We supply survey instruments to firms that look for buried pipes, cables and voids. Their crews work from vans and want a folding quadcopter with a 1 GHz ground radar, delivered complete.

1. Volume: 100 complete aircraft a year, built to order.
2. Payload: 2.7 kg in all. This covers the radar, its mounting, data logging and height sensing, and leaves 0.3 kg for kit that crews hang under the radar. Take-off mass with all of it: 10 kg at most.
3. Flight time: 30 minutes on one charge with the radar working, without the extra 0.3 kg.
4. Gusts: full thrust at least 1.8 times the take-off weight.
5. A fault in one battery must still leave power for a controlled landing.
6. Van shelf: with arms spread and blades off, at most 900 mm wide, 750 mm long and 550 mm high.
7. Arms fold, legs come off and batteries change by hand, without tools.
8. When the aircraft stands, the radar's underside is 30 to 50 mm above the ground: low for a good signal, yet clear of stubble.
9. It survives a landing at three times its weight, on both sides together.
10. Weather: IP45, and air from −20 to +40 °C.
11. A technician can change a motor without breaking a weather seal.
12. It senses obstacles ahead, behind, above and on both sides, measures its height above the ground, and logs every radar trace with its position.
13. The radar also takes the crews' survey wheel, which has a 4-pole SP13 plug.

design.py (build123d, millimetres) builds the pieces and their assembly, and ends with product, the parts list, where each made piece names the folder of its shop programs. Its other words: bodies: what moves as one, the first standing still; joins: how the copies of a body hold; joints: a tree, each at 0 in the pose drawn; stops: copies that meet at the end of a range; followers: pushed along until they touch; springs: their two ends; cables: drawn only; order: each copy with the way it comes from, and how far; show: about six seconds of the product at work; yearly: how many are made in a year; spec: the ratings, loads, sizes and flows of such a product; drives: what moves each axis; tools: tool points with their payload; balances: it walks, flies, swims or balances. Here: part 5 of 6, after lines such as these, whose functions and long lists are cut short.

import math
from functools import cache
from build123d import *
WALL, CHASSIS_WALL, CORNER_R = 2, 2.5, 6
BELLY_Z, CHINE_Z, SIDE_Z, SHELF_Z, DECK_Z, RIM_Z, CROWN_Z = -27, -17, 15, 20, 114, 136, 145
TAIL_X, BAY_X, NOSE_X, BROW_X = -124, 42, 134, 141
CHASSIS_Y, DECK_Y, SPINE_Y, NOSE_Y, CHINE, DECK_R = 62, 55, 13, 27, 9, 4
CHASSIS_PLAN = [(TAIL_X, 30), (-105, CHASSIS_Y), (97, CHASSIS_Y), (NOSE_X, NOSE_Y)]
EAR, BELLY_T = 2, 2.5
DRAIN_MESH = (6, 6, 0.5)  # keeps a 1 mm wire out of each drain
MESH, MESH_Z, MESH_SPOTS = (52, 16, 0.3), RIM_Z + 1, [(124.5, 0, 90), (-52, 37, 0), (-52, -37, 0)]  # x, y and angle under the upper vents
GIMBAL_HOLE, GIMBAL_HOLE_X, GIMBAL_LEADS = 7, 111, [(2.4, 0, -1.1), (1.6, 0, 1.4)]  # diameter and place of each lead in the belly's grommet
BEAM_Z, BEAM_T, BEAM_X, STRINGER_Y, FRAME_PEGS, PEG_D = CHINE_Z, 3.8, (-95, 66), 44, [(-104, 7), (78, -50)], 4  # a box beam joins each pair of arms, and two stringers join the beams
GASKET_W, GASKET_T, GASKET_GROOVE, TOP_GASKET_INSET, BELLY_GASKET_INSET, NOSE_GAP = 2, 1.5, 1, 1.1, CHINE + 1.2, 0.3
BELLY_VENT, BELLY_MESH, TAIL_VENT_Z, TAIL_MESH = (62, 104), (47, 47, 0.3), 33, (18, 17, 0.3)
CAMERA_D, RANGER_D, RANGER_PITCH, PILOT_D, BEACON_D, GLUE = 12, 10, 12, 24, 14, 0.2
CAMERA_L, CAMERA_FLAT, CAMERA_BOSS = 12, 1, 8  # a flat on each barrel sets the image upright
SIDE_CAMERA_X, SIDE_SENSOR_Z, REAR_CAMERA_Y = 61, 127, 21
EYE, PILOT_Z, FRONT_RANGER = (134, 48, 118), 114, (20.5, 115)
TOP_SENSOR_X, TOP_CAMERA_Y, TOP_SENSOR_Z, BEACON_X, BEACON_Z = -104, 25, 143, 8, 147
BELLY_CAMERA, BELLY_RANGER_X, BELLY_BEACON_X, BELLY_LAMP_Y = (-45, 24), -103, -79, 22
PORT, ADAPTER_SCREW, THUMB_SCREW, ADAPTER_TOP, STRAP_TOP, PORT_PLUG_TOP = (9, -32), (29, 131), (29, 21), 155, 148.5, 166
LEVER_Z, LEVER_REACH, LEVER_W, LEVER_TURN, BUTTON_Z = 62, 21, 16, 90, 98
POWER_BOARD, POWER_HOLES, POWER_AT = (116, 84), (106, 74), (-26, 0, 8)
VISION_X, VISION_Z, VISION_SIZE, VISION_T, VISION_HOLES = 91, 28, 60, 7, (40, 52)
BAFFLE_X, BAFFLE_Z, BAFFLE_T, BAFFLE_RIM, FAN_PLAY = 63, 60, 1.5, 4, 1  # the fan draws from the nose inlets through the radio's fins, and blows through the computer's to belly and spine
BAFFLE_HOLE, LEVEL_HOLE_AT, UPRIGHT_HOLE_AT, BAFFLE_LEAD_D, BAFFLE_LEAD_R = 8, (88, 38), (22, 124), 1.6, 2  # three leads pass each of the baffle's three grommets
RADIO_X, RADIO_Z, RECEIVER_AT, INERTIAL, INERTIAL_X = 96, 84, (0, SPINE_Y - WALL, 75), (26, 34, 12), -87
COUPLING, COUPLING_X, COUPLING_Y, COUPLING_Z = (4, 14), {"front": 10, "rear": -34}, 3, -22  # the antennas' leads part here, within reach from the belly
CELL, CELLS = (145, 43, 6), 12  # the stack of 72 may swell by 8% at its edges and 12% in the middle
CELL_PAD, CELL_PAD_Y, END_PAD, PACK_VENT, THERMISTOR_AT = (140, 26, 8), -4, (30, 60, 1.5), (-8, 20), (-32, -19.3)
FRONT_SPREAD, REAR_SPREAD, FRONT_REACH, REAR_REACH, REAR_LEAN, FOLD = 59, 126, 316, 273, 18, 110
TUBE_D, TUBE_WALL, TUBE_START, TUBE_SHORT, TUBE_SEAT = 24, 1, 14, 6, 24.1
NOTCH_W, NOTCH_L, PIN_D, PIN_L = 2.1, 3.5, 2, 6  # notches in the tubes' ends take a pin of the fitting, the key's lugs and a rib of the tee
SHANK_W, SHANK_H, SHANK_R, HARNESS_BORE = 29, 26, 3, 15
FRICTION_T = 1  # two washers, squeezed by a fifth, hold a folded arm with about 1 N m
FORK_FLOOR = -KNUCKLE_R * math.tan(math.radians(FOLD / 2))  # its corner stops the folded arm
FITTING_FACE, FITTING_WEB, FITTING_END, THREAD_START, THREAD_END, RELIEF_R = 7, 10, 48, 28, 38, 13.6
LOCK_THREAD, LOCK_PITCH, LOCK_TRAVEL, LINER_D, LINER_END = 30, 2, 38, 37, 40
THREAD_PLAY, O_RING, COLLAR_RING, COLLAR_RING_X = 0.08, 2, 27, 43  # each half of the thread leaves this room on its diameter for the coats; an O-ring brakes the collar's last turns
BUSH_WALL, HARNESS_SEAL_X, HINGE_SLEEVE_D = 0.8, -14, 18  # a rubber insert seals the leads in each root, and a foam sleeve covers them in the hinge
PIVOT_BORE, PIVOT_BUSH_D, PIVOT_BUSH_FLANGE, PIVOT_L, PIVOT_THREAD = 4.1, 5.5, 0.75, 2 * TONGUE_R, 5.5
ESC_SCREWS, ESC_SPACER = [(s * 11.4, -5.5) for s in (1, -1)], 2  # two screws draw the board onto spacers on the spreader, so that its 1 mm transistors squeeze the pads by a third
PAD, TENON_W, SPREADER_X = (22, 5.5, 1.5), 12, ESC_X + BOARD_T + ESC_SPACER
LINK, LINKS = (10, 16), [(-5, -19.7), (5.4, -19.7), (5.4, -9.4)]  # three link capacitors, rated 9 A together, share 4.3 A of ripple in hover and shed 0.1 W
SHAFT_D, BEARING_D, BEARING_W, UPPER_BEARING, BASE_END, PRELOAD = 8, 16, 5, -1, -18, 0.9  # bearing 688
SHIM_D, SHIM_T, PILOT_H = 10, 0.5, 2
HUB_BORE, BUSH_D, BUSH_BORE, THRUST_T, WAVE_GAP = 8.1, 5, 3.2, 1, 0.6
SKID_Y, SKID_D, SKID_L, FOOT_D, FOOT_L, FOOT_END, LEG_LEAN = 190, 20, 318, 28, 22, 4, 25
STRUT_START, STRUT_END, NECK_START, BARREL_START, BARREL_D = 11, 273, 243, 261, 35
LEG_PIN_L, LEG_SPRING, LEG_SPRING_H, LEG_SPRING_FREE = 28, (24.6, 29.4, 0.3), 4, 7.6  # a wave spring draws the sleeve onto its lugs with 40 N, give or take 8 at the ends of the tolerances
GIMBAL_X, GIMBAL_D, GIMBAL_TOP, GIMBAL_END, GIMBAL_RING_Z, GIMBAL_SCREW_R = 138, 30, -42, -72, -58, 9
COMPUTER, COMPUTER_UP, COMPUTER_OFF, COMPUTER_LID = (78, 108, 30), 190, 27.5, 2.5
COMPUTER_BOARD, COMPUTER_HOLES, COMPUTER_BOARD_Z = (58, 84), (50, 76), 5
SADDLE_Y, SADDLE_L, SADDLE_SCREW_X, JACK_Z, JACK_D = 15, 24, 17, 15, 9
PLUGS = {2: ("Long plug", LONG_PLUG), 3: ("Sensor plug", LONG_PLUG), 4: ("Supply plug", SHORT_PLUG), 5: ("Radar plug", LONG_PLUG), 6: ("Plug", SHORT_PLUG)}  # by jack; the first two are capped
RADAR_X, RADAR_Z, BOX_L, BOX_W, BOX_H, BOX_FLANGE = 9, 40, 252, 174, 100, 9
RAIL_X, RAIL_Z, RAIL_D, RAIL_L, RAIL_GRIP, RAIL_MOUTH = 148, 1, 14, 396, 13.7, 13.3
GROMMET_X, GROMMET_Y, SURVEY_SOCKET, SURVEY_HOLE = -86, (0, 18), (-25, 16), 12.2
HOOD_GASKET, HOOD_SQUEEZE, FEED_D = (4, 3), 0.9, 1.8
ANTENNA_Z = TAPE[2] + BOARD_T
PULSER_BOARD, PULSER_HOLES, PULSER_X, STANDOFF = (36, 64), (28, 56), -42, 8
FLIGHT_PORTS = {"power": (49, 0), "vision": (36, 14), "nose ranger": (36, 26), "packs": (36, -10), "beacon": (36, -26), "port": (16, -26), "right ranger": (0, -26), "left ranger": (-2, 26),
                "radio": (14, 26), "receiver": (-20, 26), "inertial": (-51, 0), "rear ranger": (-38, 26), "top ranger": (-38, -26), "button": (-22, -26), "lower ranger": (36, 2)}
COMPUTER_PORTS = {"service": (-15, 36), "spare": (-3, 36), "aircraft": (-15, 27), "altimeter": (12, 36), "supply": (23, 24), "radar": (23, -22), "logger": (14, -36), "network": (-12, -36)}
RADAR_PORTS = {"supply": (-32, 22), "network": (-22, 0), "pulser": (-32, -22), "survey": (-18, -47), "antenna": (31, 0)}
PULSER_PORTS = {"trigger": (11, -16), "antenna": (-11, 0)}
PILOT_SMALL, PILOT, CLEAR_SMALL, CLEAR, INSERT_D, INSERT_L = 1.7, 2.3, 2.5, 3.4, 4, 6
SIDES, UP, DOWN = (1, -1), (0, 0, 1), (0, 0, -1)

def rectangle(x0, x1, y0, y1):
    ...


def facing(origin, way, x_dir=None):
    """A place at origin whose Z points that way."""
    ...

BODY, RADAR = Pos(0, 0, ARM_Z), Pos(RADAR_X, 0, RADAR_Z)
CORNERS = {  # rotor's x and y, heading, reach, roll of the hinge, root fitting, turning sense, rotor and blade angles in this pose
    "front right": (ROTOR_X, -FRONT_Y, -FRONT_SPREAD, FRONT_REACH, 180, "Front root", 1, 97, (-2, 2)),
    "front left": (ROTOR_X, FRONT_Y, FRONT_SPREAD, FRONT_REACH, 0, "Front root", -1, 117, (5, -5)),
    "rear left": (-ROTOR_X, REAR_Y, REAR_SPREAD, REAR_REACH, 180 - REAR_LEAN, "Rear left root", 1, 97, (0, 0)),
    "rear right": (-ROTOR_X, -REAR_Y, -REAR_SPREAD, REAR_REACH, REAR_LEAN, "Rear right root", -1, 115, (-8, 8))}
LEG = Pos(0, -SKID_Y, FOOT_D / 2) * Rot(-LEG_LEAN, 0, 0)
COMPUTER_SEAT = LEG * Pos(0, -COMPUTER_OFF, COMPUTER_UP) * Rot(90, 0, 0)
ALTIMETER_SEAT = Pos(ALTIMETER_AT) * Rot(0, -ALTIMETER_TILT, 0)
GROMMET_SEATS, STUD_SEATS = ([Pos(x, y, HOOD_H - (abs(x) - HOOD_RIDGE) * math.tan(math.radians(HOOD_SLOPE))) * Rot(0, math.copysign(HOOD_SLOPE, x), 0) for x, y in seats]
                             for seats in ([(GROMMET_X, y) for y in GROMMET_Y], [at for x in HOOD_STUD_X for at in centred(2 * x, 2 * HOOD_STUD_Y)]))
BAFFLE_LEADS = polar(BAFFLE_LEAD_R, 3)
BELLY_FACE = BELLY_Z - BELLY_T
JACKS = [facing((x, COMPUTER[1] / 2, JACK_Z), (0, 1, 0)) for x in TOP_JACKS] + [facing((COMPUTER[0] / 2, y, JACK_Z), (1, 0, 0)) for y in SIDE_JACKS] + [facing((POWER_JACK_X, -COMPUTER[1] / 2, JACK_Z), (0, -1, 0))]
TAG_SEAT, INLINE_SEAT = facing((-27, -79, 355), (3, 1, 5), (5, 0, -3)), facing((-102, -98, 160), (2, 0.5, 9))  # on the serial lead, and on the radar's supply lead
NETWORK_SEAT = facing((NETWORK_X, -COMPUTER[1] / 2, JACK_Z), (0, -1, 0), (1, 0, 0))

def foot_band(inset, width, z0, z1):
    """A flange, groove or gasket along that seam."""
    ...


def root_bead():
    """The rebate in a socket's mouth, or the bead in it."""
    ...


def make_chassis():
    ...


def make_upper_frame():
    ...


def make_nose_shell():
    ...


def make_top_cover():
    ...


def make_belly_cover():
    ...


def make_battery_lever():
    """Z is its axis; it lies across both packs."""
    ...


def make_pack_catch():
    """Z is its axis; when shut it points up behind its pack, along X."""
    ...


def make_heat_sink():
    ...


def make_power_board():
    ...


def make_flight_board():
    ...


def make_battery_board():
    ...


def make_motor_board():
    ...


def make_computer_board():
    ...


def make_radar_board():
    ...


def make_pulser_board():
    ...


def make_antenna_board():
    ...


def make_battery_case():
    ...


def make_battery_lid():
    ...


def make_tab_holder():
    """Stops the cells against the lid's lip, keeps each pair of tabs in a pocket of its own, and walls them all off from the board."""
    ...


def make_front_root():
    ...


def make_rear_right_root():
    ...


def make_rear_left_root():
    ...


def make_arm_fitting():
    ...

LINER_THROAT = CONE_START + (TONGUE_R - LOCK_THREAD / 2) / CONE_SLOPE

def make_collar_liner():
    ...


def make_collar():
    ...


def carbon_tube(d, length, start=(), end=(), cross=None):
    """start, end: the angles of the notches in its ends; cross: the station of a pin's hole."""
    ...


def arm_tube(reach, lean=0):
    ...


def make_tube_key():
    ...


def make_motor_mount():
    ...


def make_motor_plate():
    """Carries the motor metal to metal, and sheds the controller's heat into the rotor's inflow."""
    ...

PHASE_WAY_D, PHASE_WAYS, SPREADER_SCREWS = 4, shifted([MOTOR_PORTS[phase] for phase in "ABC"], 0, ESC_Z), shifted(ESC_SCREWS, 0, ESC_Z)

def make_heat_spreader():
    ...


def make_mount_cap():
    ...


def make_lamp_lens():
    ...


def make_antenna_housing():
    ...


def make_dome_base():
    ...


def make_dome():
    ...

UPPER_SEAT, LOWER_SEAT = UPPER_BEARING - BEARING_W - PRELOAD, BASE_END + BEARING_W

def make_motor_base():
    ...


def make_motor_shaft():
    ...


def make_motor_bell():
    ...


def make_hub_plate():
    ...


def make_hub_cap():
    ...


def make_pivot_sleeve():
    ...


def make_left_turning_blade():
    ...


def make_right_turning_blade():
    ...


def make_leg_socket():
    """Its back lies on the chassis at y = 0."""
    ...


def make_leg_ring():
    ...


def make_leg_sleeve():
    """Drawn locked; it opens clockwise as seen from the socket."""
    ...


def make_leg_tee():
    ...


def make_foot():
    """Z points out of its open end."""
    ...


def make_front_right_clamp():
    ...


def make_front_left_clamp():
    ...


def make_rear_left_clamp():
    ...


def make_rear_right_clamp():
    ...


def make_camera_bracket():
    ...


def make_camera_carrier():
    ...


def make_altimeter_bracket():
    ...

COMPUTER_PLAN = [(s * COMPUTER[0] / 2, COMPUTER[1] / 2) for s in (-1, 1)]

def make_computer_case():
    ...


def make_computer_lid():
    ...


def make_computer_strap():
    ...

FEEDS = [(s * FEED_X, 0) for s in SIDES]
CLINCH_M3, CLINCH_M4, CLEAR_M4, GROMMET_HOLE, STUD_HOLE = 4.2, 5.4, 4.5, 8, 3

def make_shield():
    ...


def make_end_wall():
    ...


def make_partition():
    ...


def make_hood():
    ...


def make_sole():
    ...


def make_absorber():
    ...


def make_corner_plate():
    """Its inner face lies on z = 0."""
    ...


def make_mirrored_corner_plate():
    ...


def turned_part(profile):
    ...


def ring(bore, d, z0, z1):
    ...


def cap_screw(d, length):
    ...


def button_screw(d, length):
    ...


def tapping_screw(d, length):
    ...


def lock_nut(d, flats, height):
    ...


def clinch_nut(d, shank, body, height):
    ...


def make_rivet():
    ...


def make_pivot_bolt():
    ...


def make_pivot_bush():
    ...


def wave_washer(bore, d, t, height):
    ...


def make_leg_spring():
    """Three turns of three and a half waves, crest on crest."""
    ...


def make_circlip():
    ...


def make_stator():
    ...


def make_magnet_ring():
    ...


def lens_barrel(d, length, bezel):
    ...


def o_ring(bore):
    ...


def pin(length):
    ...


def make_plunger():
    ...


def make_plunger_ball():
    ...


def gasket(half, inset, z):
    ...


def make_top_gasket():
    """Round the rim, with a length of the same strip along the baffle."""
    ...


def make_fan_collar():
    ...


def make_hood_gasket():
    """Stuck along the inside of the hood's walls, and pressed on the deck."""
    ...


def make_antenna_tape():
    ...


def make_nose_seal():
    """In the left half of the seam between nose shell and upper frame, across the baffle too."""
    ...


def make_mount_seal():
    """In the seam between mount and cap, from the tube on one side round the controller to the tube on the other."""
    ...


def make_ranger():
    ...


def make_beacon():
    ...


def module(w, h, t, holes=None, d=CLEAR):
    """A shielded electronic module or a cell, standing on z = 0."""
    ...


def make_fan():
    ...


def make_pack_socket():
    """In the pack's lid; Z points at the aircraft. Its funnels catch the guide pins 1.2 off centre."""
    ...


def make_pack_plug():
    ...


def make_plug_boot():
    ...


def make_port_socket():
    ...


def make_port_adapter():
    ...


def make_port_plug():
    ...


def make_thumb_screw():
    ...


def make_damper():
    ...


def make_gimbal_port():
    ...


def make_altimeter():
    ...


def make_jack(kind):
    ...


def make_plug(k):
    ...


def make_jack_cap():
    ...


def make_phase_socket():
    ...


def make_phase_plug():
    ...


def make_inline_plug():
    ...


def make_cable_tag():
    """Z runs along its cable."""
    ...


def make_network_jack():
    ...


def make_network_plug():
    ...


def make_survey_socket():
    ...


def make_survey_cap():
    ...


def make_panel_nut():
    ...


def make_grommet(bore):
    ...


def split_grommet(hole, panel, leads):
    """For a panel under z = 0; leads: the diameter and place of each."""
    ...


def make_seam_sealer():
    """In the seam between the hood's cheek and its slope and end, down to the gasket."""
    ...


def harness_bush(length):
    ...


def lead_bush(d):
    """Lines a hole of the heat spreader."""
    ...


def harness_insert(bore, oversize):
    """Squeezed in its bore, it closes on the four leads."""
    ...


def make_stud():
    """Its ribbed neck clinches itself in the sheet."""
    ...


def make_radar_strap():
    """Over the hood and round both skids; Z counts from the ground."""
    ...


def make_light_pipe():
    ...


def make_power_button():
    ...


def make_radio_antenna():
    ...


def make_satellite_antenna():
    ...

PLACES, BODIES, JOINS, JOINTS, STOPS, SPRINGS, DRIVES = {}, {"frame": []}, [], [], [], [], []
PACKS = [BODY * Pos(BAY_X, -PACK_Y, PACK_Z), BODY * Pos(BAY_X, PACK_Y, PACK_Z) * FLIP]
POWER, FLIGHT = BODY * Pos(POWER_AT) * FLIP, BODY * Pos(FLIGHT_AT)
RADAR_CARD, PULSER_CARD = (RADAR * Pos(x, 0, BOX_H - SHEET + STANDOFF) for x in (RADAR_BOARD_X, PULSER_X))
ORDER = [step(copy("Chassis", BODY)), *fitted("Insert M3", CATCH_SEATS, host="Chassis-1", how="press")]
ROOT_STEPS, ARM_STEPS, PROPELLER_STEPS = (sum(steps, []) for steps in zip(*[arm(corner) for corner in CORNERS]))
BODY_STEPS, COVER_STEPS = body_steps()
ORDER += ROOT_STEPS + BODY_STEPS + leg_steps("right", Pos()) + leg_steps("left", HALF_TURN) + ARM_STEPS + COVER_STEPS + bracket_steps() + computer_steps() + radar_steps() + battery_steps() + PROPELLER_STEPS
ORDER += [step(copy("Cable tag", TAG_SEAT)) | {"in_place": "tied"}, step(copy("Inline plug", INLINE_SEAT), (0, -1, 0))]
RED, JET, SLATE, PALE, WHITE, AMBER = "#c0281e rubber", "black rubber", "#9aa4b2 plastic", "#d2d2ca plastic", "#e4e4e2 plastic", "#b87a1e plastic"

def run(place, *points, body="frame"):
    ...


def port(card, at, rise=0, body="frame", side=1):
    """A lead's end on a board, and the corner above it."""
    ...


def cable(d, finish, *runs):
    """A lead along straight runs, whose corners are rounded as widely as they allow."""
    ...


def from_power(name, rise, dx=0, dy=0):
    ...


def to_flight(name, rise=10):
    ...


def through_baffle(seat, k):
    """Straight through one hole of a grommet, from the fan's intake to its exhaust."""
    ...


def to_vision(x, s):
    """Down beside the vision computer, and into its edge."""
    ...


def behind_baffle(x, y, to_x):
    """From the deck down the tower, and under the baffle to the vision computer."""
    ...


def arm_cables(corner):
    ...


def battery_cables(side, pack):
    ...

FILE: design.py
def body_cables():
    low, high, under = VISION_Z + VISION_T / 2, RIM_Z - 5, BEAM_Z - 2.5
    cable(3, JET, from_power("flight", 20), run(BODY, (53, 0, -13), (53, 0, 70), (58, 0, 100), (58, 0, 134)), to_flight("power", 13.2))
    cable(1.6, RED, from_power("vision", 13), run(BODY, (50, 3, -7), (50, 3, low), (61, 3, low)))
    cable(1.6, SLATE, to_flight("vision")[::-1], run(BODY, (54, 38, high)), behind_baffle(54, 38, 65))
    cable(1.6, SLATE, run(BODY, (89, 31, RADIO_Z + 3.5), (89, 36.3, RADIO_Z + 3.5)), through_baffle("left", 2), to_vision(89, 1))  # video
    cable(1.2, RED, run(BODY, (111, 15, 56), (118, 15, 56), (127, 15, 45), (127, 15, low), (121, 15, low)))  # fan
    cable(1.2, JET, run(BODY, (121, 0, PILOT_Z), (112, 0, PILOT_Z), (92, -40, 104)), through_baffle("right", 2), to_vision(89, -1))
    for s, side in zip(SIDES, ("left", "right")):
        back, floor = s * (DECK_Y - CAMERA_L), DECK_Z + 4
        cable(1.2, JET, run(BODY, (SIDE_CAMERA_X, back, SIDE_SENSOR_Z), (SIDE_CAMERA_X, s * 37, SIDE_SENSOR_Z)), behind_baffle(60, s * 37, 75))
        cable(1.2, JET, run(BODY, (-SIDE_CAMERA_X, back, SIDE_SENSOR_Z), (-SIDE_CAMERA_X, s * 38, SIDE_SENSOR_Z), (-48, s * 41, floor), (48, s * 41, floor)), behind_baffle(58, s * 41, 83))
        cable(1.2, JET, run(BODY, (TAIL_X + CAMERA_L, s * REAR_CAMERA_Y, SIDE_SENSOR_Z), (-106, s * REAR_CAMERA_Y, SIDE_SENSOR_Z), (-84, s * 39, floor), (48, s * 39, floor)), behind_baffle(58, s * 39, 79))
        cable(1.2, JET, run(BODY, (TOP_SENSOR_X, s * TOP_CAMERA_Y, TOP_SENSOR_Z - CAMERA_L), (TOP_SENSOR_X, s * TOP_CAMERA_Y, 122), (-80, s * 37, floor), (47, s * 37, floor)), behind_baffle(57, s * 37, 68))
        cable(1.2, JET, run(BODY, (EYE[0] - CAMERA_L, s * 45, EYE[2]), (114, s * 44, EYE[2]), (95, s * 39.5, 108)), through_baffle(side, 0), to_vision(95, s))
        cable(1.2, JET, run(BODY, (BELLY_CAMERA[0], s * BELLY_CAMERA[1], BELLY_FACE + 15), (BELLY_CAMERA[0], s * BELLY_CAMERA[1], -8), (-20, s * 20, -10), (55, s * 20.5, -10), (55, s * 20.5, low), (61, s * 20.5, low)))
        cable(1.2, WHITE, run(BODY, (BELLY_BEACON_X, s * BELLY_LAMP_Y, BELLY_FACE + 8), (BELLY_BEACON_X, s * BELLY_LAMP_Y, -12)), from_power("left lamp" if s > 0 else "right lamp", 11)[::-1])
        cable(1.2, SLATE, run(BODY, (0, s * (DECK_Y - 7), SIDE_SENSOR_Z), (0, s * 42, SIDE_SENSOR_Z)), to_flight("left ranger" if s > 0 else "right ranger", 11))
    cable(1.2, SLATE, run(BODY, (BROW_X - 8, *FRONT_RANGER), (124, *FRONT_RANGER)), through_baffle("upright", 0), run(BODY, (46, 24, high)), to_flight("nose ranger"))
    cable(1.2, SLATE, run(BODY, (TAIL_X + 7, 0, SIDE_SENSOR_Z), (-110, 0, SIDE_SENSOR_Z), (-103, 4, high)), to_flight("rear ranger"))
    cable(1.2, SLATE, run(BODY, (TOP_SENSOR_X, -6, TOP_SENSOR_Z - 8.5), (TOP_SENSOR_X, -6, 130)), to_flight("top ranger"))
    cable(1.2, SLATE, run(BODY, (BELLY_RANGER_X + 6, 0, BELLY_Z + 3), (-91, 0, BELLY_Z + 3), (-60, -8, -8), (49, -6, -8), (49, -6, 100), (50, 4, high)), to_flight("lower ranger"))
    cable(1.2, WHITE, run(BODY, (BELLY_BEACON_X, 0, BELLY_FACE + 6), (BELLY_BEACON_X, 0, -14)), from_power("beacon", 10)[::-1])
    cable(1.2, WHITE, run(BODY, (BEACON_X, 0, BEACON_Z - 6), (BEACON_X, 0, 134)), to_flight("beacon", 13))
    cable(1.6, SLATE, run(BODY, (-82, 0, DECK_Z + WALL + 12), (-82, 0, 135)), to_flight("inertial", 14))
    cable(1.2, WHITE, run(BODY, (TAIL_X + 14, 0, BUTTON_Z), (-102, -5, BUTTON_Z), (-70.5, -5, 100), (-70.5, -7, 130)), to_flight("button"))
    for k, dx, finish in ((1, -1, RED), (2, 1, SLATE)):  # supply, and return with data
        radio = run(BODY, (80, 20 + 2 * dx, RADIO_Z + VISION_T), (80, 20 + 2 * dx, 116)) + through_baffle("upright", k) + run(BODY, (44, 19 + dx, high), (14, 19 + dx, high))
        receiver = run(BODY * Pos(dx, 0, 0), (-24, 2, 98), (-24, 2, DECK_Z + 4.5), (-24, 18, DECK_Z + 4), (-24, 38, DECK_Z + 4), (-24, 38, high))
        for name, way_up in (("radio", radio), ("receiver", receiver)):
            u, v = FLIGHT_PORTS[name]
            cable(1.6, finish, way_up, port(FLIGHT, (u + dx, v), 10)[::-1])
    cable(1.6, JET, run(BODY, (*PORT, RIM_Z - 2)), to_flight("port", 0))
    cable(2.4, JET, from_power("port", 16), run(BODY, (51, -3, -9), (54, -4, 100), (54, -22, 133), (30, PORT[1], 135.5), (PORT[0] + 7, PORT[1], 135.5)))
    gimbal = [(GIMBAL_HOLE_X, z) for z in (under, BELLY_Z + 1.5, BELLY_FACE - 1.5, GIMBAL_TOP - 5)] + [(GIMBAL_X - GIMBAL_D / 2 - 2, GIMBAL_TOP - 5)]
    (supply_d, _, supply_y), (video_d, _, video_y) = GIMBAL_LEADS
    cable(supply_d, JET, from_power("gimbal", POWER_AT[2] - under - 5), run(BODY, (50, supply_y, under), *[(x, supply_y, z) for x, z in gimbal]))
    cable(video_d, SLATE, run(BODY, (61, 5, low), (54, 5, low), (54, video_y, under), *[(x, video_y, z) for x, z in gimbal]))  # its video and control

def payload_cables():
    carrier, deck, world = COMPUTER_SEAT * Pos(0, 0, COMPUTER_BOARD_Z), RADAR * Pos(0, 0, BOX_H), Pos()
    for seat, depth, name in zip(JACKS + [NETWORK_SEAT], [9] * len(JACKS) + [11], COMPUTER_PORTS):
        cable(1.6, SLATE, run(COMPUTER_SEAT * seat, (0, 0, -depth)), port(carrier, COMPUTER_PORTS[name], JACK_Z - COMPUTER_BOARD_Z - 0.8)[::-1])

    def plug(k, out):
        return run(COMPUTER_SEAT * JACKS[k], (0, 0, PLUGS[k][1]), (0, 0, PLUGS[k][1] + out))

    def into_hood(k, name, *inside):
        return run(deck * GROMMET_SEATS[k], (0, 0, 38), (0, 0, 6.5), (0, 0, -12.5)) + run(deck, *inside) + port(RADAR_CARD, RADAR_PORTS[name])

    cable(4, SLATE, plug(2, 10), run(world, (-18, -88, 318)), run(TAG_SEAT, (0, 0, -18), (0, 0, 0), (0, 0, 18)), run(world, (22, -68, 376), (24, -58.5, 391)))
    cable(4, PALE, plug(4, 36), run(world, (106, -90, 236), (105, -82, 297), (80, -74, 334), (39, -72, 370), (34, -58.5, 391)))  # inboard of the folding arm
    cable(3, JET, plug(3, 12), run(world, (56, -84, 317), (72, -74, 300), (72, -72, 232), (104, -60, 226), (140, -34, 229), (168, -14, 226)), run(BODY * ALTIMETER_SEAT, (-14, -17, -7), (0, -17, -7)))  # to the altimeter
    cable(2.4, JET, run(BODY, (*PORT, PORT_PLUG_TOP), (*PORT, PORT_PLUG_TOP + 3), (18, -23, 184), (22, -44, 186), (5, -52, 166), (8, -43, ADAPTER_TOP)))  # the adapter's own link
    cable(4.5, SLATE, plug(5, 16), run(LEG, (90, -62, 140), (34, -58, 122), (-19, -24, 124), (-19, 18, 128), (20, 18, 126), (20, -20, 117), (-26, -20, 118)),
          run(world, (-74, -122, 128)), run(INLINE_SEAT, (0, 0, -28), (0, 0, -14)))
    cable(4.5, JET, run(INLINE_SEAT, (0, 0, 14), (0, 0, 30)), run(world, (-70, -58, 198), (-80, -16, 201)), into_hood(1, "supply", (-40, 20, 16)))
    cable(4.5, WHITE, run(COMPUTER_SEAT * NETWORK_SEAT, (0, 0, 30), (0, 0, 42)), run(LEG, (-52, -22, 84), (-50, 10, 98), (-20, 18, 102), (22, 18, 102), (22, -23, 84), (-26, -23, 86)),
          run(world, (-62, -152, 104), (-76, -130, 176), (-66, -112, 210), (-70, -40, 214)), into_hood(0, "network", (-46, 10, 16), (-22, 4, 16)))
    cable(3.5, JET, plug(6, 18), run(world, (56, -160, 128), (50, -130, 110), (8, -118, 112), (4, -98, 146), (0, -90, 176), (0, -76, 218), (60, -66, 200), (104, -70, 200), (116, -40, 232), (164, -32, 232)),
          run(BODY * ALTIMETER_SEAT, (-12, -22, -5), (0, -22, -7)))  # the altimeter's supply
    for card, ports, (x, _), swing in ((RADAR_CARD, RADAR_PORTS, FEEDS[0], 0), (PULSER_CARD, PULSER_PORTS, FEEDS[1], -9)):
        end = x - math.copysign(5, x)
        cable(FEED_D, JET, port(card, ports["antenna"]), run(deck, (0.85 * x, swing, 13), (x, 0, 12), (x, 0, 2.5)), run(RADAR, (x, 0, 30), (end, 0, 16), (end, 0, ANTENNA_Z + 1)))
    cable(1.6, SLATE, port(RADAR_CARD, RADAR_PORTS["pulser"], 10), port(PULSER_CARD, PULSER_PORTS["trigger"], 10)[::-1])
    x, z = SURVEY_SOCKET
    cable(1.2, JET, run(deck * facing((x, -BOX_W / 2, z), (0, -1, 0), (1, 0, 0)), (9, 0, 1.5), (17, -3, 4), (18, -7, 14), (9, -3, 19), (2.5, 0, 19.2)))  # the cap's tether
    cable(1.6, SLATE, run(deck, (x, 12 - BOX_W / 2, z), (x, 24 - BOX_W / 2, z)), port(RADAR_CARD, RADAR_PORTS["survey"], 9)[::-1])


for each in CORNERS:
    arm_cables(each)
for each in zip(("right", "left"), PACKS):
    battery_cables(*each)
body_cables()
payload_cables()


def placed(piece, shape):
    return [place * shape for place in PLACES[piece]]


if __name__ == "__main__":
    assembly = Compound(children=[
        *placed("Chassis", make_chassis()),  # Chassis
        *placed("Upper frame", make_upper_frame()),  # Upper frame
        *placed("Nose shell", make_nose_shell()),  # Nose shell
        *placed("Top cover", make_top_cover()),  # Top cover
        *placed("Belly cover", make_belly_cover()),  # Belly cover
        *placed("Battery lever", make_battery_lever()),  # Battery lever
        *placed("Pack catch", make_pack_catch()),  # Pack catch
        *placed("Heat sink", make_heat_sink()),  # Heat sink
        *placed("Power board", make_power_board()),  # Power board
        *placed("Flight board", make_flight_board()),  # Flight board
        *placed("Battery board", make_battery_board()),  # Battery board
        *placed("Motor board", make_motor_board()),  # Motor board
        *placed("Computer board", make_computer_board()),  # Computer board
        *placed("Radar board", make_radar_board()),  # Radar board
        *placed("Pulser board", make_pulser_board()),  # Pulser board
        *placed("Antenna board", make_antenna_board()),  # Antenna board
        *placed("Battery case", make_battery_case()),  # Battery case
        *placed("Battery lid", make_battery_lid()),  # Battery lid
        *placed("Tab holder", make_tab_holder()),  # Tab holder
        *placed("Front root", make_front_root()),  # Front root
        *placed("Rear right root", make_rear_right_root()),  # Rear right root
        *placed("Rear left root", make_rear_left_root()),  # Rear left root
        *placed("Arm fitting", make_arm_fitting()),  # Arm fitting
        *placed("Collar liner", make_collar_liner()),  # Collar liner
        *placed("Collar", make_collar()),  # Collar
        *placed("Tube key", make_tube_key()),  # Tube key
        *placed("Motor mount", make_motor_mount()),  # Motor mount
        *placed("Mount cap", make_mount_cap()),  # Mount cap
        *placed("Motor plate", make_motor_plate()),  # Motor plate
        *placed("Heat spreader", make_heat_spreader()),  # Heat spreader
        *placed("Lamp lens", make_lamp_lens()),  # Lamp lens
        *placed("Antenna housing", make_antenna_housing()),  # Antenna housing
        *placed("Dome base", make_dome_base()),  # Dome base
        *placed("Dome", make_dome()),  # Dome
        *placed("Motor base", make_motor_base()),  # Motor base
        *placed("Motor shaft", make_motor_shaft()),  # Motor shaft
        *placed("Motor bell", make_motor_bell()),  # Motor bell
        *placed("Hub plate", make_hub_plate()),  # Hub plate
        *placed("Hub cap", make_hub_cap()),  # Hub cap
        *placed("Pivot sleeve", make_pivot_sleeve()),  # Pivot sleeve
        *placed("Left turning blade", make_left_turning_blade()),  # Left turning blade
        *placed("Right turning blade", make_right_turning_blade()),  # Right turning blade
        *placed("Leg socket", make_leg_socket()),  # Leg socket
        *placed("Leg ring", make_leg_ring()),  # Leg ring
        *placed("Leg sleeve", make_leg_sleeve()),  # Leg sleeve
        *placed("Leg tee", make_leg_tee()),  # Leg tee
        *placed("Foot", make_foot()),  # Foot
        *placed("Front right clamp", make_front_right_clamp()),  # Front right clamp
        *placed("Front left clamp", make_front_left_clamp()),  # Front left clamp
        *placed("Rear left clamp", make_rear_left_clamp()),  # Rear left clamp
        *placed("Rear right clamp", make_rear_right_clamp()),  # Rear right clamp
        *placed("Camera bracket", make_camera_bracket()),  # Camera bracket
        *placed("Camera carrier", make_camera_carrier()),  # Camera carrier
        *placed("Altimeter bracket", make_altimeter_bracket()),  # Altimeter bracket
        *placed("Computer case", make_computer_case()),  # Computer case
        *placed("Computer lid", make_computer_lid()),  # Computer lid
        *placed("Computer strap", make_computer_strap()),  # Computer strap
        *placed("Shield", make_shield()),  # Shield
        *placed("End wall", make_end_wall()),  # End wall
        *placed("Partition", make_partition()),  # Partition
        *placed("Hood", make_hood()),  # Hood
        *placed("Sole", make_sole()),  # Sole
        *placed("Absorber", make_absorber()),  # Absorber
        *placed("Corner plate", make_corner_plate()),  # Corner plate
        *placed("Mirrored corner plate", make_mirrored_corner_plate()),  # Mirrored corner plate
        *placed("Front arm tube", arm_tube(FRONT_REACH)),  # Front arm tube
        *placed("Rear right arm tube", arm_tube(REAR_REACH, REAR_LEAN)),  # Rear right arm tube
        *placed("Rear left arm tube", arm_tube(REAR_REACH, -REAR_LEAN)),  # Rear left arm tube
        *placed("Strut", carbon_tube(TUBE_D, STRUT_END - STRUT_START, [0], cross=NECK_START - STRUT_START)),  # Strut
        *placed("Skid", carbon_tube(SKID_D, SKID_L)),  # Skid
        *placed("Rail", carbon_tube(RAIL_D, RAIL_L)),  # Rail
        *placed("Stator", make_stator()),  # Stator
        *placed("Magnet ring", make_magnet_ring()),  # Magnet ring
        *placed("Bearing outer ring", ring(10.7, BEARING_D, 0, BEARING_W)),  # Bearing outer ring
        *placed("Bearing inner ring", ring(SHAFT_D, 10.6, 0, BEARING_W)),  # Bearing inner ring
        *placed("Preload washer", wave_washer(12.8, 15.6, 0.2, PRELOAD)),  # Preload washer
        *placed("Circlip", make_circlip()),  # Circlip
        *placed("Shim", ring(SHAFT_D, SHIM_D, 0, SHIM_T)),  # Shim
        *placed("Bearing spacer", ring(SHAFT_D + 0.05, SHIM_D, 0, UPPER_BEARING - BEARING_W - LOWER_SEAT)),  # Bearing spacer
        *placed("Friction washer", ring(PIVOT_BORE, 9, 0, FRICTION_T)),  # Friction washer
        *placed("Dowel pin", pin(PIN_L)),  # Dowel pin
        *placed("Spring pin", pin(LEG_PIN_L)),  # Spring pin
        *placed("Collar O-ring", o_ring(COLLAR_RING)),  # Collar O-ring
        *placed("Leg spring", make_leg_spring()),  # Leg spring
        *placed("Ball plunger", make_plunger()),  # Ball plunger
        *placed("Plunger ball", make_plunger_ball()),  # Plunger ball
        *placed("Pivot bush", make_pivot_bush()),  # Pivot bush
        *placed("Thrust washer", ring(5.3, 10, 0, THRUST_T)),  # Thrust washer
        *placed("Wave washer", wave_washer(5.3, 10, 0.15, WAVE_GAP + 0.03)),  # Wave washer
        *placed("Washer M3", ring(3.2, 7, 0, 0.5)),  # Washer M3
        *placed("Pivot bolt", make_pivot_bolt()),  # Pivot bolt
        *placed("Screw M4x10", button_screw(4, 10)),  # Screw M4x10
        *placed("Screw M3x6", button_screw(3, 6)),  # Screw M3x6
        *placed("Screw M3x8", button_screw(3, 8)),  # Screw M3x8
        *placed("Screw M3x10", button_screw(3, 10)),  # Screw M3x10
        *placed("Screw M3x10 black", button_screw(3, 10)),  # Screw M3x10 black
        *placed("Screw M3x12", button_screw(3, 12)),  # Screw M3x12
        *placed("Screw M3x16", button_screw(3, 16)),  # Screw M3x16
        *placed("Screw M3x10 cap", cap_screw(3, 10)),  # Screw M3x10 cap
        *placed("Screw M3x8 cap", cap_screw(3, 8)),  # Screw M3x8 cap
        *placed("Screw M2x8", cap_screw(2, 8)),  # Screw M2x8
        *placed("Board spacer", ring(2.2, 4, 0, ESC_SPACER)),  # Board spacer
        *placed("Screw 2.2x6.5", tapping_screw(2.2, 6.5)),  # Screw 2.2x6.5
        *placed("Screw 2.2x9.5", tapping_screw(2.2, 9.5)),  # Screw 2.2x9.5
        *placed("Screw 2.9x9.5", tapping_screw(2.9, 9.5)),  # Screw 2.9x9.5
        *placed("Screw 2.9x13", tapping_screw(2.9, 13)),  # Screw 2.9x13
        *placed("Screw 2.9x16", tapping_screw(2.9, 16)),  # Screw 2.9x16
        *placed("Lock nut M3", lock_nut(3, 5.5, 4)),  # Lock nut M3
        *placed("Insert M3", ring(3, INSERT_D, -INSERT_L, 0)),  # Insert M3
        *placed("Clinch nut M3", clinch_nut(3, CLINCH_M3, 6.3, 1.5)),  # Clinch nut M3
        *placed("Clinch nut M4", clinch_nut(4, CLINCH_M4, 7.9, 2)),  # Clinch nut M4
        *placed("Standoff", ring(3, CLINCH_M3, 0, STANDOFF)),  # Standoff
        *placed("Flush stud", make_stud()),  # Flush stud
        *placed("Rivet", make_rivet()),  # Rivet
        *placed("Grommet", make_grommet(4)),  # Grommet
        *placed("Feed grommet", make_grommet(FEED_D)),  # Feed grommet
        *placed("Baffle grommet", split_grommet(BAFFLE_HOLE, BAFFLE_T, [(BAFFLE_LEAD_D, *at) for at in BAFFLE_LEADS])),  # Baffle grommet
        *placed("Belly grommet", split_grommet(GIMBAL_HOLE, BELLY_T, GIMBAL_LEADS)),  # Belly grommet
        *placed("Damper", make_damper()),  # Damper
        *placed("Cell", module(*CELL)),  # Cell
        *placed("Cell pad", module(*CELL_PAD)),  # Cell pad
        *placed("End pad", module(*END_PAD)),  # End pad
        *placed("Thermistor", module(12, 4.4, 0.6)),  # Thermistor
        *placed("Pack vent", module(8, 8, 0.3)),  # Pack vent
        *placed("Pack socket", make_pack_socket()),  # Pack socket
        *placed("Pack plug", make_pack_plug()),  # Pack plug
        *placed("Plug boot", make_plug_boot()),  # Plug boot
        *placed("Link capacitor", turned_part(rectangle(0, LINK[0] / 2, 0, LINK[1]))),  # Link capacitor
        *placed("Thermal pad", module(*PAD)),  # Thermal pad
        *placed("Coax coupling", turned_part(rectangle(0, COUPLING[0] / 2, -COUPLING[1] / 2, COUPLING[1] / 2))),  # Coax coupling
        *placed("Power button", make_power_button()),  # Power button
        *placed("Camera", lens_barrel(CAMERA_D, CAMERA_L, 1)),  # Camera
        *placed("Pilot camera", lens_barrel(PILOT_D, 22, 1.5)),  # Pilot camera
        *placed("Ranger", make_ranger()),  # Ranger
        *placed("Beacon", make_beacon()),  # Beacon
        *placed("Landing lamp", lens_barrel(CAMERA_D, 8, 1)),  # Landing lamp
        *placed("Inertial unit", module(*INERTIAL)),  # Inertial unit
        *placed("Satellite receiver", module(60, 46, 10)),  # Satellite receiver
        *placed("Radio module", module(VISION_SIZE, VISION_SIZE + 2, VISION_T, VISION_HOLES)),  # Radio module
        *placed("Vision computer", module(VISION_SIZE, VISION_SIZE + 2, VISION_T, VISION_HOLES)),  # Vision computer
        *placed("Fan", make_fan()),  # Fan
        *placed("Radio antenna", make_radio_antenna()),  # Radio antenna
        *placed("Satellite antenna", make_satellite_antenna()),  # Satellite antenna
        *placed("Port socket", make_port_socket()),  # Port socket
        *placed("Port adapter", make_port_adapter()),  # Port adapter
        *placed("Port plug", make_port_plug()),  # Port plug
        *placed("Thumb screw", make_thumb_screw()),  # Thumb screw
        *placed("Harness bush", harness_bush(8)),  # Harness bush
        *placed("Lead bush", lead_bush(PHASE_WAY_D)),  # Lead bush
        *placed("Phase socket", make_phase_socket()),  # Phase socket
        *placed("Phase plug", make_phase_plug()),  # Phase plug
        *placed("Front harness bush", harness_bush(47)),  # Front harness bush
        *placed("Rear harness bush", harness_bush(40)),  # Rear harness bush
        *placed("Harness clamp", harness_insert(TUBE_D - 2 * TUBE_WALL, 0.6)),  # Harness clamp
        *placed("Harness seal", harness_insert(HARNESS_BORE - 2 * BUSH_WALL, 1.5)),  # Harness seal
        *placed("Hinge sleeve", ring(HARNESS_BORE - 2, HINGE_SLEEVE_D, 0, FITTING_FACE - FORK_FLOOR - 2 * BUSH_WALL + 0.75)),  # Hinge sleeve
        *placed("Vent mesh", module(*MESH)),  # Vent mesh
        *placed("Belly mesh", module(*BELLY_MESH)),  # Belly mesh
        *placed("Drain mesh", module(*DRAIN_MESH)),  # Drain mesh
        *placed("Tail mesh", module(*TAIL_MESH)),  # Tail mesh
        *placed("Top gasket", make_top_gasket()),  # Top gasket
        *placed("Frame gasket", foot_band(TOP_GASKET_INSET, GASKET_W, SHELF_Z - GASKET_GROOVE, SHELF_Z - GASKET_GROOVE + GASKET_T)),  # Frame gasket
        *placed("Belly gasket", gasket(CHASSIS_PLAN, BELLY_GASKET_INSET, BELLY_Z + GASKET_GROOVE - GASKET_T)),  # Belly gasket
        *placed("Computer gasket", gasket(COMPUTER_PLAN, TOP_GASKET_INSET, COMPUTER[2] - COMPUTER_LID - GASKET_GROOVE)),  # Computer gasket
        *placed("Hood gasket", make_hood_gasket()),  # Hood gasket
        *placed("Fan collar", make_fan_collar()),  # Fan collar
        *placed("Antenna tape", make_antenna_tape()),  # Antenna tape
        *placed("Nose seal", make_nose_seal()),  # Nose seal
        *placed("Mirrored nose seal", mirror(make_nose_seal(), Plane.XZ)),  # Mirrored nose seal
        *placed("Mount seal", make_mount_seal()),  # Mount seal
        *placed("Root seal", root_bead()),  # Root seal
        *placed("Seam sealer", make_seam_sealer()),  # Seam sealer
        *placed("Mirrored seam sealer", mirror(make_seam_sealer(), Plane.XZ)),  # Mirrored seam sealer
        *placed("Cable tie", ring(4.3, 6.5, -1.25, 1.25)),  # Cable tie
        *placed("Radar strap", make_radar_strap()),  # Radar strap
        *placed("Light pipe", make_light_pipe()),  # Light pipe
        *placed("Gimbal port", make_gimbal_port()),  # Gimbal port
        *placed("Altimeter", make_altimeter()),  # Altimeter
        *placed("Jack", make_jack("Jack")),  # Jack
        *placed("Sensor jack", make_jack("Sensor jack")),  # Sensor jack
        *placed("Supply jack", make_jack("Supply jack")),  # Supply jack
        *placed("Radar jack", make_jack("Radar jack")),  # Radar jack
        *placed("Jack cap", make_jack_cap()),  # Jack cap
        *placed("Plug", make_plug(6)),  # Plug
        *placed("Long plug", make_plug(2)),  # Long plug
        *placed("Sensor plug", make_plug(3)),  # Sensor plug
        *placed("Supply plug", make_plug(4)),  # Supply plug
        *placed("Radar plug", make_plug(5)),  # Radar plug
        *placed("Inline plug", make_inline_plug()),  # Inline plug
        *placed("Cable tag", make_cable_tag()),  # Cable tag
        *placed("Network jack", make_network_jack()),  # Network jack
        *placed("Network plug", make_network_plug()),  # Network plug
        *placed("Survey socket", make_survey_socket()),  # Survey socket
        *placed("Panel nut", make_panel_nut()),  # Panel nut
        *placed("Survey cap", make_survey_cap()),  # Survey cap
    ])

GREY, DARK, BLACK, LENS, ORANGE = "#5a5e66 plastic", "#3c3f45 plastic", "#222327 plastic", "#0e0f12 plastic", "#f4660c paint"
ALLOY, ANODISED, GREY_ANODISED = "aluminium 6061-T6", "black anodised", "#54575e anodised"
MOTOR = "frameless brushless outrunner motor 6009, 130 KV, 24 slots, 28 poles, 52.8 V 18 A"
DETENT_UNIT = "press-in ball plunger 6 x 7, ball 5, travel 1.5, 13 to 19 N"


def made(folder, material, finish, **words):
    return {"folder": folder, "material": material, "finish": finish, **words}


def bought(name, material, finish, grams, **words):
    return {"bought": name, "material": material, "finish": finish, "grams": grams, **words}


def tube(size, grams):
    return bought(f"roll-wrapped carbon fibre tube {size}", "carbon fibre", "#393b40 plastic", grams)


def screw(name, finish="blackened steel"):
    return {"bought": name, "finish": finish}


def thread(male, d, pitch, start, end):
    return {"male": male, "d": d, "pitch": pitch, "from": list(start), "to": list(end)}


def tapped(points, z0, z1):
    return [thread(False, 3, 0.5, (x, y, z0), (x, y, z1)) for x, y in points]


product = {
    "name": "Folding survey quadcopter with a 1 GHz ground radar",
    "yearly": 100,  # complete radar survey aircraft, built to order
    "pieces": {
        "Chassis": made("chassis", "PA12", GREY),
        "Upper frame": made("upper_frame", "PA12", GREY),
        "Nose shell": made("nose_shell", "PA12", GREY),
        "Top cover": made("top_cover", "PA12", GREY),
        "Belly cover": made("belly_cover", "PA12", GREY),
        "Battery lever": made("battery_lever", "PA12", DARK),
        "Pack catch": made("pack_catch", "PA12", DARK),
        "Heat sink": made("heat_sink", "aluminium 6063-T6", ANODISED),
        "Power board": made("power_board", "FR4", "green"),
        "Flight board": made("flight_board", "FR4", "green"),
        "Battery board": made("battery_board", "FR4", "green"),
        "Motor board": made("motor_board", "FR4", "green"),
        "Computer board": made("computer_board", "FR4", "green"),
        "Radar board": made("radar_board", "FR4", "green"),
        "Pulser board": made("pulser_board", "FR4", "green"),
        "Antenna board": made("antenna_board", "FR4", "green"),
        "Battery case": made("battery_case", "PC-ABS V0", BLACK),
        "Battery lid": made("battery_lid", "PA12", BLACK),
        "Tab holder": made("tab_holder", "PA12", BLACK),
        "Front root": made("front_root", ALLOY, GREY_ANODISED),
        "Rear right root": made("rear_right_root", ALLOY, GREY_ANODISED),
        "Rear left root": made("rear_left_root", ALLOY, GREY_ANODISED),
        "Arm fitting": made("arm_fitting", ALLOY, GREY_ANODISED, threads=[thread(True, LOCK_THREAD, LOCK_PITCH, (THREAD_START, 0, 0), (THREAD_END, 0, 0))]),
        "Collar liner": made("collar_liner", ALLOY, ANODISED, threads=[thread(False, LOCK_THREAD, LOCK_PITCH, (LINER_THROAT, 0, 0), (LINER_END, 0, 0))]),
        "Collar": made("collar", "PA12", BLACK),
        "Tube key": made("tube_key", "PA12", DARK),
        "Motor mount": made("motor_mount", "PA12", DARK),
        "Mount cap": made("mount_cap", "PA12", DARK),
        "Motor plate": made("motor_plate", ALLOY, ANODISED),
        "Heat spreader": made("heat_spreader", ALLOY, "aluminium"),
        "Lamp lens": made("lamp_lens", "resin", "#d8dade plastic"),
        "Antenna housing": made("antenna_housing", "PA12", DARK),
        "Dome base": made("dome_base", "PA12", DARK),
        "Dome": made("dome", "PA12", DARK),
        "Motor base": made("motor_base", ALLOY, ANODISED),
        "Motor shaft": made("motor_shaft", "stainless steel 303", "stainless steel"),
        "Motor bell": made("motor_bell", ALLOY, ANODISED),
        "Hub plate": made("hub_plate", ALLOY, ANODISED),
        "Hub cap": made("hub_cap", ALLOY, ANODISED),
        "Pivot sleeve": made("pivot_sleeve", "stainless steel 303", "stainless steel"),
        "Left turning blade": made("left_turning_blade", "PA6-GF30", "#62666e plastic"),
        "Right turning blade": made("right_turning_blade", "PA6-GF30", "#62666e plastic"),
        "Leg socket": made("leg_socket", "PA12", GREY),
        "Leg ring": made("leg_ring", "PA12", DARK),
        "Leg sleeve": made("leg_sleeve", "PA12", BLACK),
        "Leg tee": made("leg_tee", "PA12", DARK),
        "Foot": made("foot", "rubber EPDM", "black rubber"),
        "Front right clamp": made("front_right_clamp", "PA12", "#ff7a14 plastic"),
        "Front left clamp": made("front_left_clamp", "PA12", "#ff7a14 plastic"),
        "Rear left clamp": made("rear_left_clamp", "PA12", "#ff7a14 plastic"),
        "Rear right clamp": made("rear_right_clamp", "PA12", "#ff7a14 plastic"),
        "Camera bracket": made("camera_bracket", "PA12", BLACK),
        "Camera carrier": made("camera_carrier", "PA12", BLACK),
        "Altimeter bracket": made("altimeter_bracket", "PA12", DARK),
        "Computer case": made("computer_case", "PA12", DARK),
        "Computer lid": made("computer_lid", "PA12", DARK),
        "Computer strap": made("computer_strap", "PA12", DARK),
        "Shield": made("shield", "aluminium 5052-H32", ORANGE),
        "End wall": made("end_wall", "aluminium 5052-H32", ORANGE),
        "Partition": made("partition", "aluminium 5052-H32", "aluminium"),
        "Hood": made("hood", "aluminium 5052-H32", ORANGE),
        "Sole": made("sole", "ABS", "#2a72c8 plastic"),
        "Absorber": made("absorber", "foam", "black foam"),
        "Corner plate": made("corner_plate", "acetal (POM)", BLACK),
        "Mirrored corner plate": made("mirrored_corner_plate", "acetal (POM)", BLACK),
        "Front arm tube": tube("24 x 22 x 296, ends notched", 33),
        "Rear right arm tube": tube("24 x 22 x 253, ends notched", 28),
        "Rear left arm tube": tube("24 x 22 x 253, ends notched the other way", 28),
        "Strut": tube("24 x 22 x 262, notched and cross-drilled", 29),
        "Skid": tube("20 x 18 x 318", 29),
        "Rail": tube("14 x 12 x 396", 25),
        "Stator": bought(MOTOR, "copper on silicon steel", "copper", 112),
        "Magnet ring": bought(MOTOR, "steel with neodymium magnets", "#2c2d30 paint", 56),
        "Bearing outer ring": {"bought": "BEARING 688"},
        "Bearing inner ring": {"bought": "BEARING 688"},
        "Preload washer": bought("wave spring washer for a 16 mm bearing, 15.6 x 12.8 x 0.2, 20 N", "spring steel", "bright steel", 0.1, flexible=True),
        "Circlip": bought("shaft circlip DIN 471 8 x 0.8, groove 7.6 x 0.9", "spring steel", "blackened spring steel", 0.24, flexible=True),
        "Shim": bought("shim ring 8 x 10 x 0.5", "spring steel", "bright steel", 0.1),
        "Bearing spacer": bought("spacer sleeve 8.05 x 10 x 7, faces ground", "stainless steel", "stainless steel", 1.5),
        "Friction washer": bought("self-adhesive friction washer 4.1 x 9 x 1, 90 Shore A", "polyurethane rubber", "black rubber", 0.06),
        "Dowel pin": {"bought": "ISO2338 2x6"},
        "Spring pin": bought("coiled spring pin ISO 8750 2 x 28", "stainless spring steel 301", "stainless steel", 0.5),
        "Collar O-ring": {"bought": "ORING 27x2"},
        "Leg spring": bought(f"crest-to-crest wave spring 24.6 x 29.4 x 0.3, three turns, free height {LEG_SPRING_FREE}, 11 N/mm", "stainless spring steel 301", "stainless steel", 1.5, flexible=True),
        "Ball plunger": bought(DETENT_UNIT, "stainless steel", "stainless steel", 0.5),
        "Plunger ball": bought(DETENT_UNIT, "stainless steel 420", "stainless steel", 0.5),
        "Pivot bush": bought("flanged plain bush 4 x 5.5 x 4, flange 9, wrapped bronze", "phosphor bronze", "bronze", 0.55),
        "Thrust washer": {"bought": "NYLON M5"},
        "Wave washer": bought("three-wave spring washer 5.3 x 10 x 0.15, free height 1.2, 40 N/mm", "stainless spring steel 301", "stainless steel", 0.07, flexible=True),
        "Washer M3": {"bought": "ISO7089 M3"},
        "Pivot bolt": bought("low-head shoulder screw 4 x 34, M3 x 5.5, class 12.9", "alloy steel 42CrMo4", "blackened steel", 4.2, threads=[thread(True, 3, 0.5, (0, 0, -PIVOT_L), (0, 0, -PIVOT_L - PIVOT_THREAD))]),
        "Screw M4x10": screw("ISO7380 M4x10 with locking patch", "stainless steel"),
        "Screw M3x6": screw("ISO7380 M3x6 with locking patch", "stainless steel"),
        "Screw M3x8": screw("ISO7380 M3x8 with locking patch"),

        "Screw M3x10": screw("ISO7380 M3x10", "stainless steel"),
        "Screw M3x10 black": screw("ISO7380 M3x10 with locking patch"),
        "Screw M3x12": screw("ISO7380 M3x12 with locking patch"),
        "Screw M3x16": screw("ISO7380 M3x16 with locking patch"),
        "Screw M3x10 cap": screw("ISO4762 M3x10 with locking patch"),
        "Screw M3x8 cap": screw("ISO4762 M3x8 with locking patch"),
        "Screw M2x8": screw("ISO4762 M2x8 with locking patch"),
        "Board spacer": bought("spacer sleeve 2.2 x 4 x 2", "brass", "brass", 0.15),
        "Screw 2.2x6.5": {"bought": "TAPPING 2.2x6.5"},
        "Screw 2.2x9.5": screw("TAPPING 2.2x9.5"),
        "Screw 2.9x9.5": screw("TAPPING 2.9x9.5"),
        "Screw 2.9x13": {"bought": "TAPPING 2.9x13"},
        "Screw 2.9x16": screw("TAPPING 2.9x16"),
        "Lock nut M3": {"bought": "ISO10511 M3"},
        "Insert M3": {"bought": "INSERT M3x6"},
        "Clinch nut M3": {"bought": "CLINCH M3"},
        "Clinch nut M4": {"bought": "CLINCH M4"},
        "Standoff": {"bought": "STANDOFF M3x8"},
        "Flush stud": screw("STUD M3x6", ORANGE),
        "Rivet": bought("closed-end blind rivet 2.4 x 5, low dome, aluminium, grip 1.5 to 3", "aluminium AlMg3.5", ORANGE, 0.1, set=True),
        "Grommet": bought("push-in rubber grommet for an 8 mm hole, bore 4, outside 11, 1 mm panel", "rubber EPDM", "black rubber", 0.3, flexible=True),
        "Feed grommet": bought("push-in rubber grommet for an 8 mm hole, bore 1.8, outside 11, 1 mm panel", "rubber EPDM", "black rubber", 0.4, flexible=True),
        "Baffle grommet": bought("split rubber grommet for an 8 mm hole, three leads, 1.5 mm panel", "rubber EPDM", "black rubber", 0.3, flexible=True),
        "Belly grommet": bought("split rubber grommet for a 7 mm hole, two leads, 2.5 mm panel", "rubber EPDM", "black rubber", 0.2, flexible=True),
        "Damper": bought("gimbal damping ball, 16 mm, hollow", "silicone rubber", "black rubber", 2, flexible=True),
        "Cell": bought("lithium polymer pouch cell, 3.85 V, 5.9 Ah, 6 x 43 x 145, with tabs", "lithium polymer", "aluminium", 97),
        "Cell pad": bought("self-adhesive cell compression pad 140 x 26 x 8", "polyurethane foam", "black foam", 4),
        "End pad": bought("self-adhesive foam pad 60 x 30 x 1.5", "polyurethane foam", "black foam", 0.6),
        "Thermistor": bought("film thermistor NTC 10k with leads", "polyimide", "#b87a1e plastic", 0.1),
        "Pack vent": bought("self-adhesive vent membrane 8 x 8", "polyester mesh", "#e4e4e2 plastic", 0.02, flexible=True),
        "Pack socket": bought("blind-mate blade battery socket, 5 poles, 60 V 40 A", "pa66", BLACK, 5),
        "Pack plug": bought("blind-mate blade battery plug with guide pins, 5 poles, 60 V 40 A", "pa66", BLACK, 7),
        "Plug boot": bought("floating panel boot for the blade plug", "silicone rubber", "black rubber", 1.7),
        "Link capacitor": bought("hybrid polymer capacitor 100 uF 80 V, 10 x 16, 18 mOhm, 3 A ripple at 125 C", "aluminium", "aluminium", 1.9),
        "Thermal pad": bought("soft insulating thermal pad 22 x 5.5 x 1.5, 6 W/mK", "silicone rubber", "#7aa8d8 rubber", 0.5),
        "Coax coupling": bought("MMCX cable plug and jack, mated, 50 ohm", "brass", "gold", 1),
        "Power button": bought("sealed push button, 12 mm, two poles, 60 V 0.1 A", "pa66", BLACK, 4),
        "Camera": bought("stereo vision camera module, 12 mm barrel, 5 V 0.3 W", "pc and glass", LENS, 3),
        "Pilot camera": bought("wide-angle pilot camera module, 24 mm barrel, 5 V 1 W", "pc and glass", LENS, 16),
        "Ranger": bought("infrared time-of-flight range sensor, 8 m, 5 V 0.3 W", "pc", LENS, 3),
        "Beacon": bought("LED strobe beacon, 14 mm dome, 5 V 1 W", "pc", "clear", 3),
        "Landing lamp": bought("LED lamp module, 12 mm, 5 V 1 W", "pc", "clear", 2),
        "Inertial unit": bought("dual inertial module on silicone dampers, 5 V 1 W", "aluminium", "aluminium", 30),
        "Satellite receiver": bought("dual-antenna RTK receiver module, 5 V 2 W", "FR4 and tinplate", "bright steel", 28),
        "Radio module": bought("2.4 and 5.8 GHz video and control radio module with heat spreader, network and serial ports, 12 V 5 W", "FR4 and aluminium", "aluminium", 42),
        "Vision computer": bought("vision computer module with heat spreader, 12 V 10 W", "FR4 and aluminium", "bright steel", 55),
        "Fan": bought("axial fan 40 x 40 x 10, 12 V 1 W, 11 m3/h", "pbt, glass-filled", BLACK, 17),
        "Radio antenna": bought("2.4 and 5.8 GHz dipole antenna", "abs", BLACK, 5),
        "Satellite antenna": bought("multi-band helix GNSS antenna", "ceramic and FR4", "copper", 18),
        "Port socket": bought("sealed USB-C socket, 24 V 4 A", "pa66", BLACK, 2),
        "Port adapter": bought("expansion port adapter, USB-C lead to power and serial leads, 24 V 4 A", "pa66", DARK, 24),
        "Port plug": bought("USB-C cable plug, 24 V 4 A", "pvc", BLACK, 2),
        "Thumb screw": bought("knurled thumb screw M3 x 8, head 9", "stainless steel", "stainless steel", 2.5, threads=[thread(True, 3, 0.5, (0, 0, 0), (0, 0, -8))]),
        "Harness bush": bought("flanged cable bush for a 15 mm hole, 8 long", "pa66", BLACK, 0.4),
        "Lead bush": bought("insulating shoulder bush 3.2 x 4 x 4", "pa66", BLACK, 0.03),
        "Phase socket": bought("three-pole motor socket, 2 mm bullets, closed back, 60 V 30 A peak", "pa66", BLACK, 1.3),
        "Phase plug": bought("three-pole angled motor plug, 2 mm bullets, 60 V 30 A peak", "pa66", BLACK, 1),
        "Front harness bush": bought("flanged cable bush for a 15 mm hole, 47 long", "pa66", BLACK, 2),
        "Rear harness bush": bought("flanged cable bush for a 15 mm hole, 40 long", "pa66", BLACK, 1.7),
        "Harness clamp": bought("split rubber cable clamp for a 22 mm bore, four leads", "rubber", "black rubber", 3, flexible=True),
        "Harness seal": bought("split multi-hole sealing insert for a 13.4 mm bore, four leads", "rubber EPDM", "black rubber", 1.3, flexible=True),
        "Hinge sleeve": bought("closed-cell sponge tube 18 x 13, cut to 13.3", "EPDM foam", "black foam", 0.3),
        "Vent mesh": bought("water-repellent vent mesh with adhesive rim, 52 x 16, 60% open", "polyester mesh", BLACK, 0.1, flexible=True),
        "Belly mesh": bought("water-repellent vent mesh with adhesive rim, 47 x 47, 60% open", "polyester mesh", BLACK, 0.3, flexible=True),
        "Drain mesh": bought("woven wire mesh with adhesive rim, 6 x 6, openings 0.8", "stainless steel", "stainless steel", 0.05, flexible=True),
        "Tail mesh": bought("water-repellent vent mesh with adhesive rim, 18 x 17, 60% open", "polyester mesh", BLACK, 0.05, flexible=True),
        "Top gasket": bought("self-adhesive closed-cell sealing strip 2 x 1.5, 0.8 m", "EPDM foam", "black foam", 0.4),
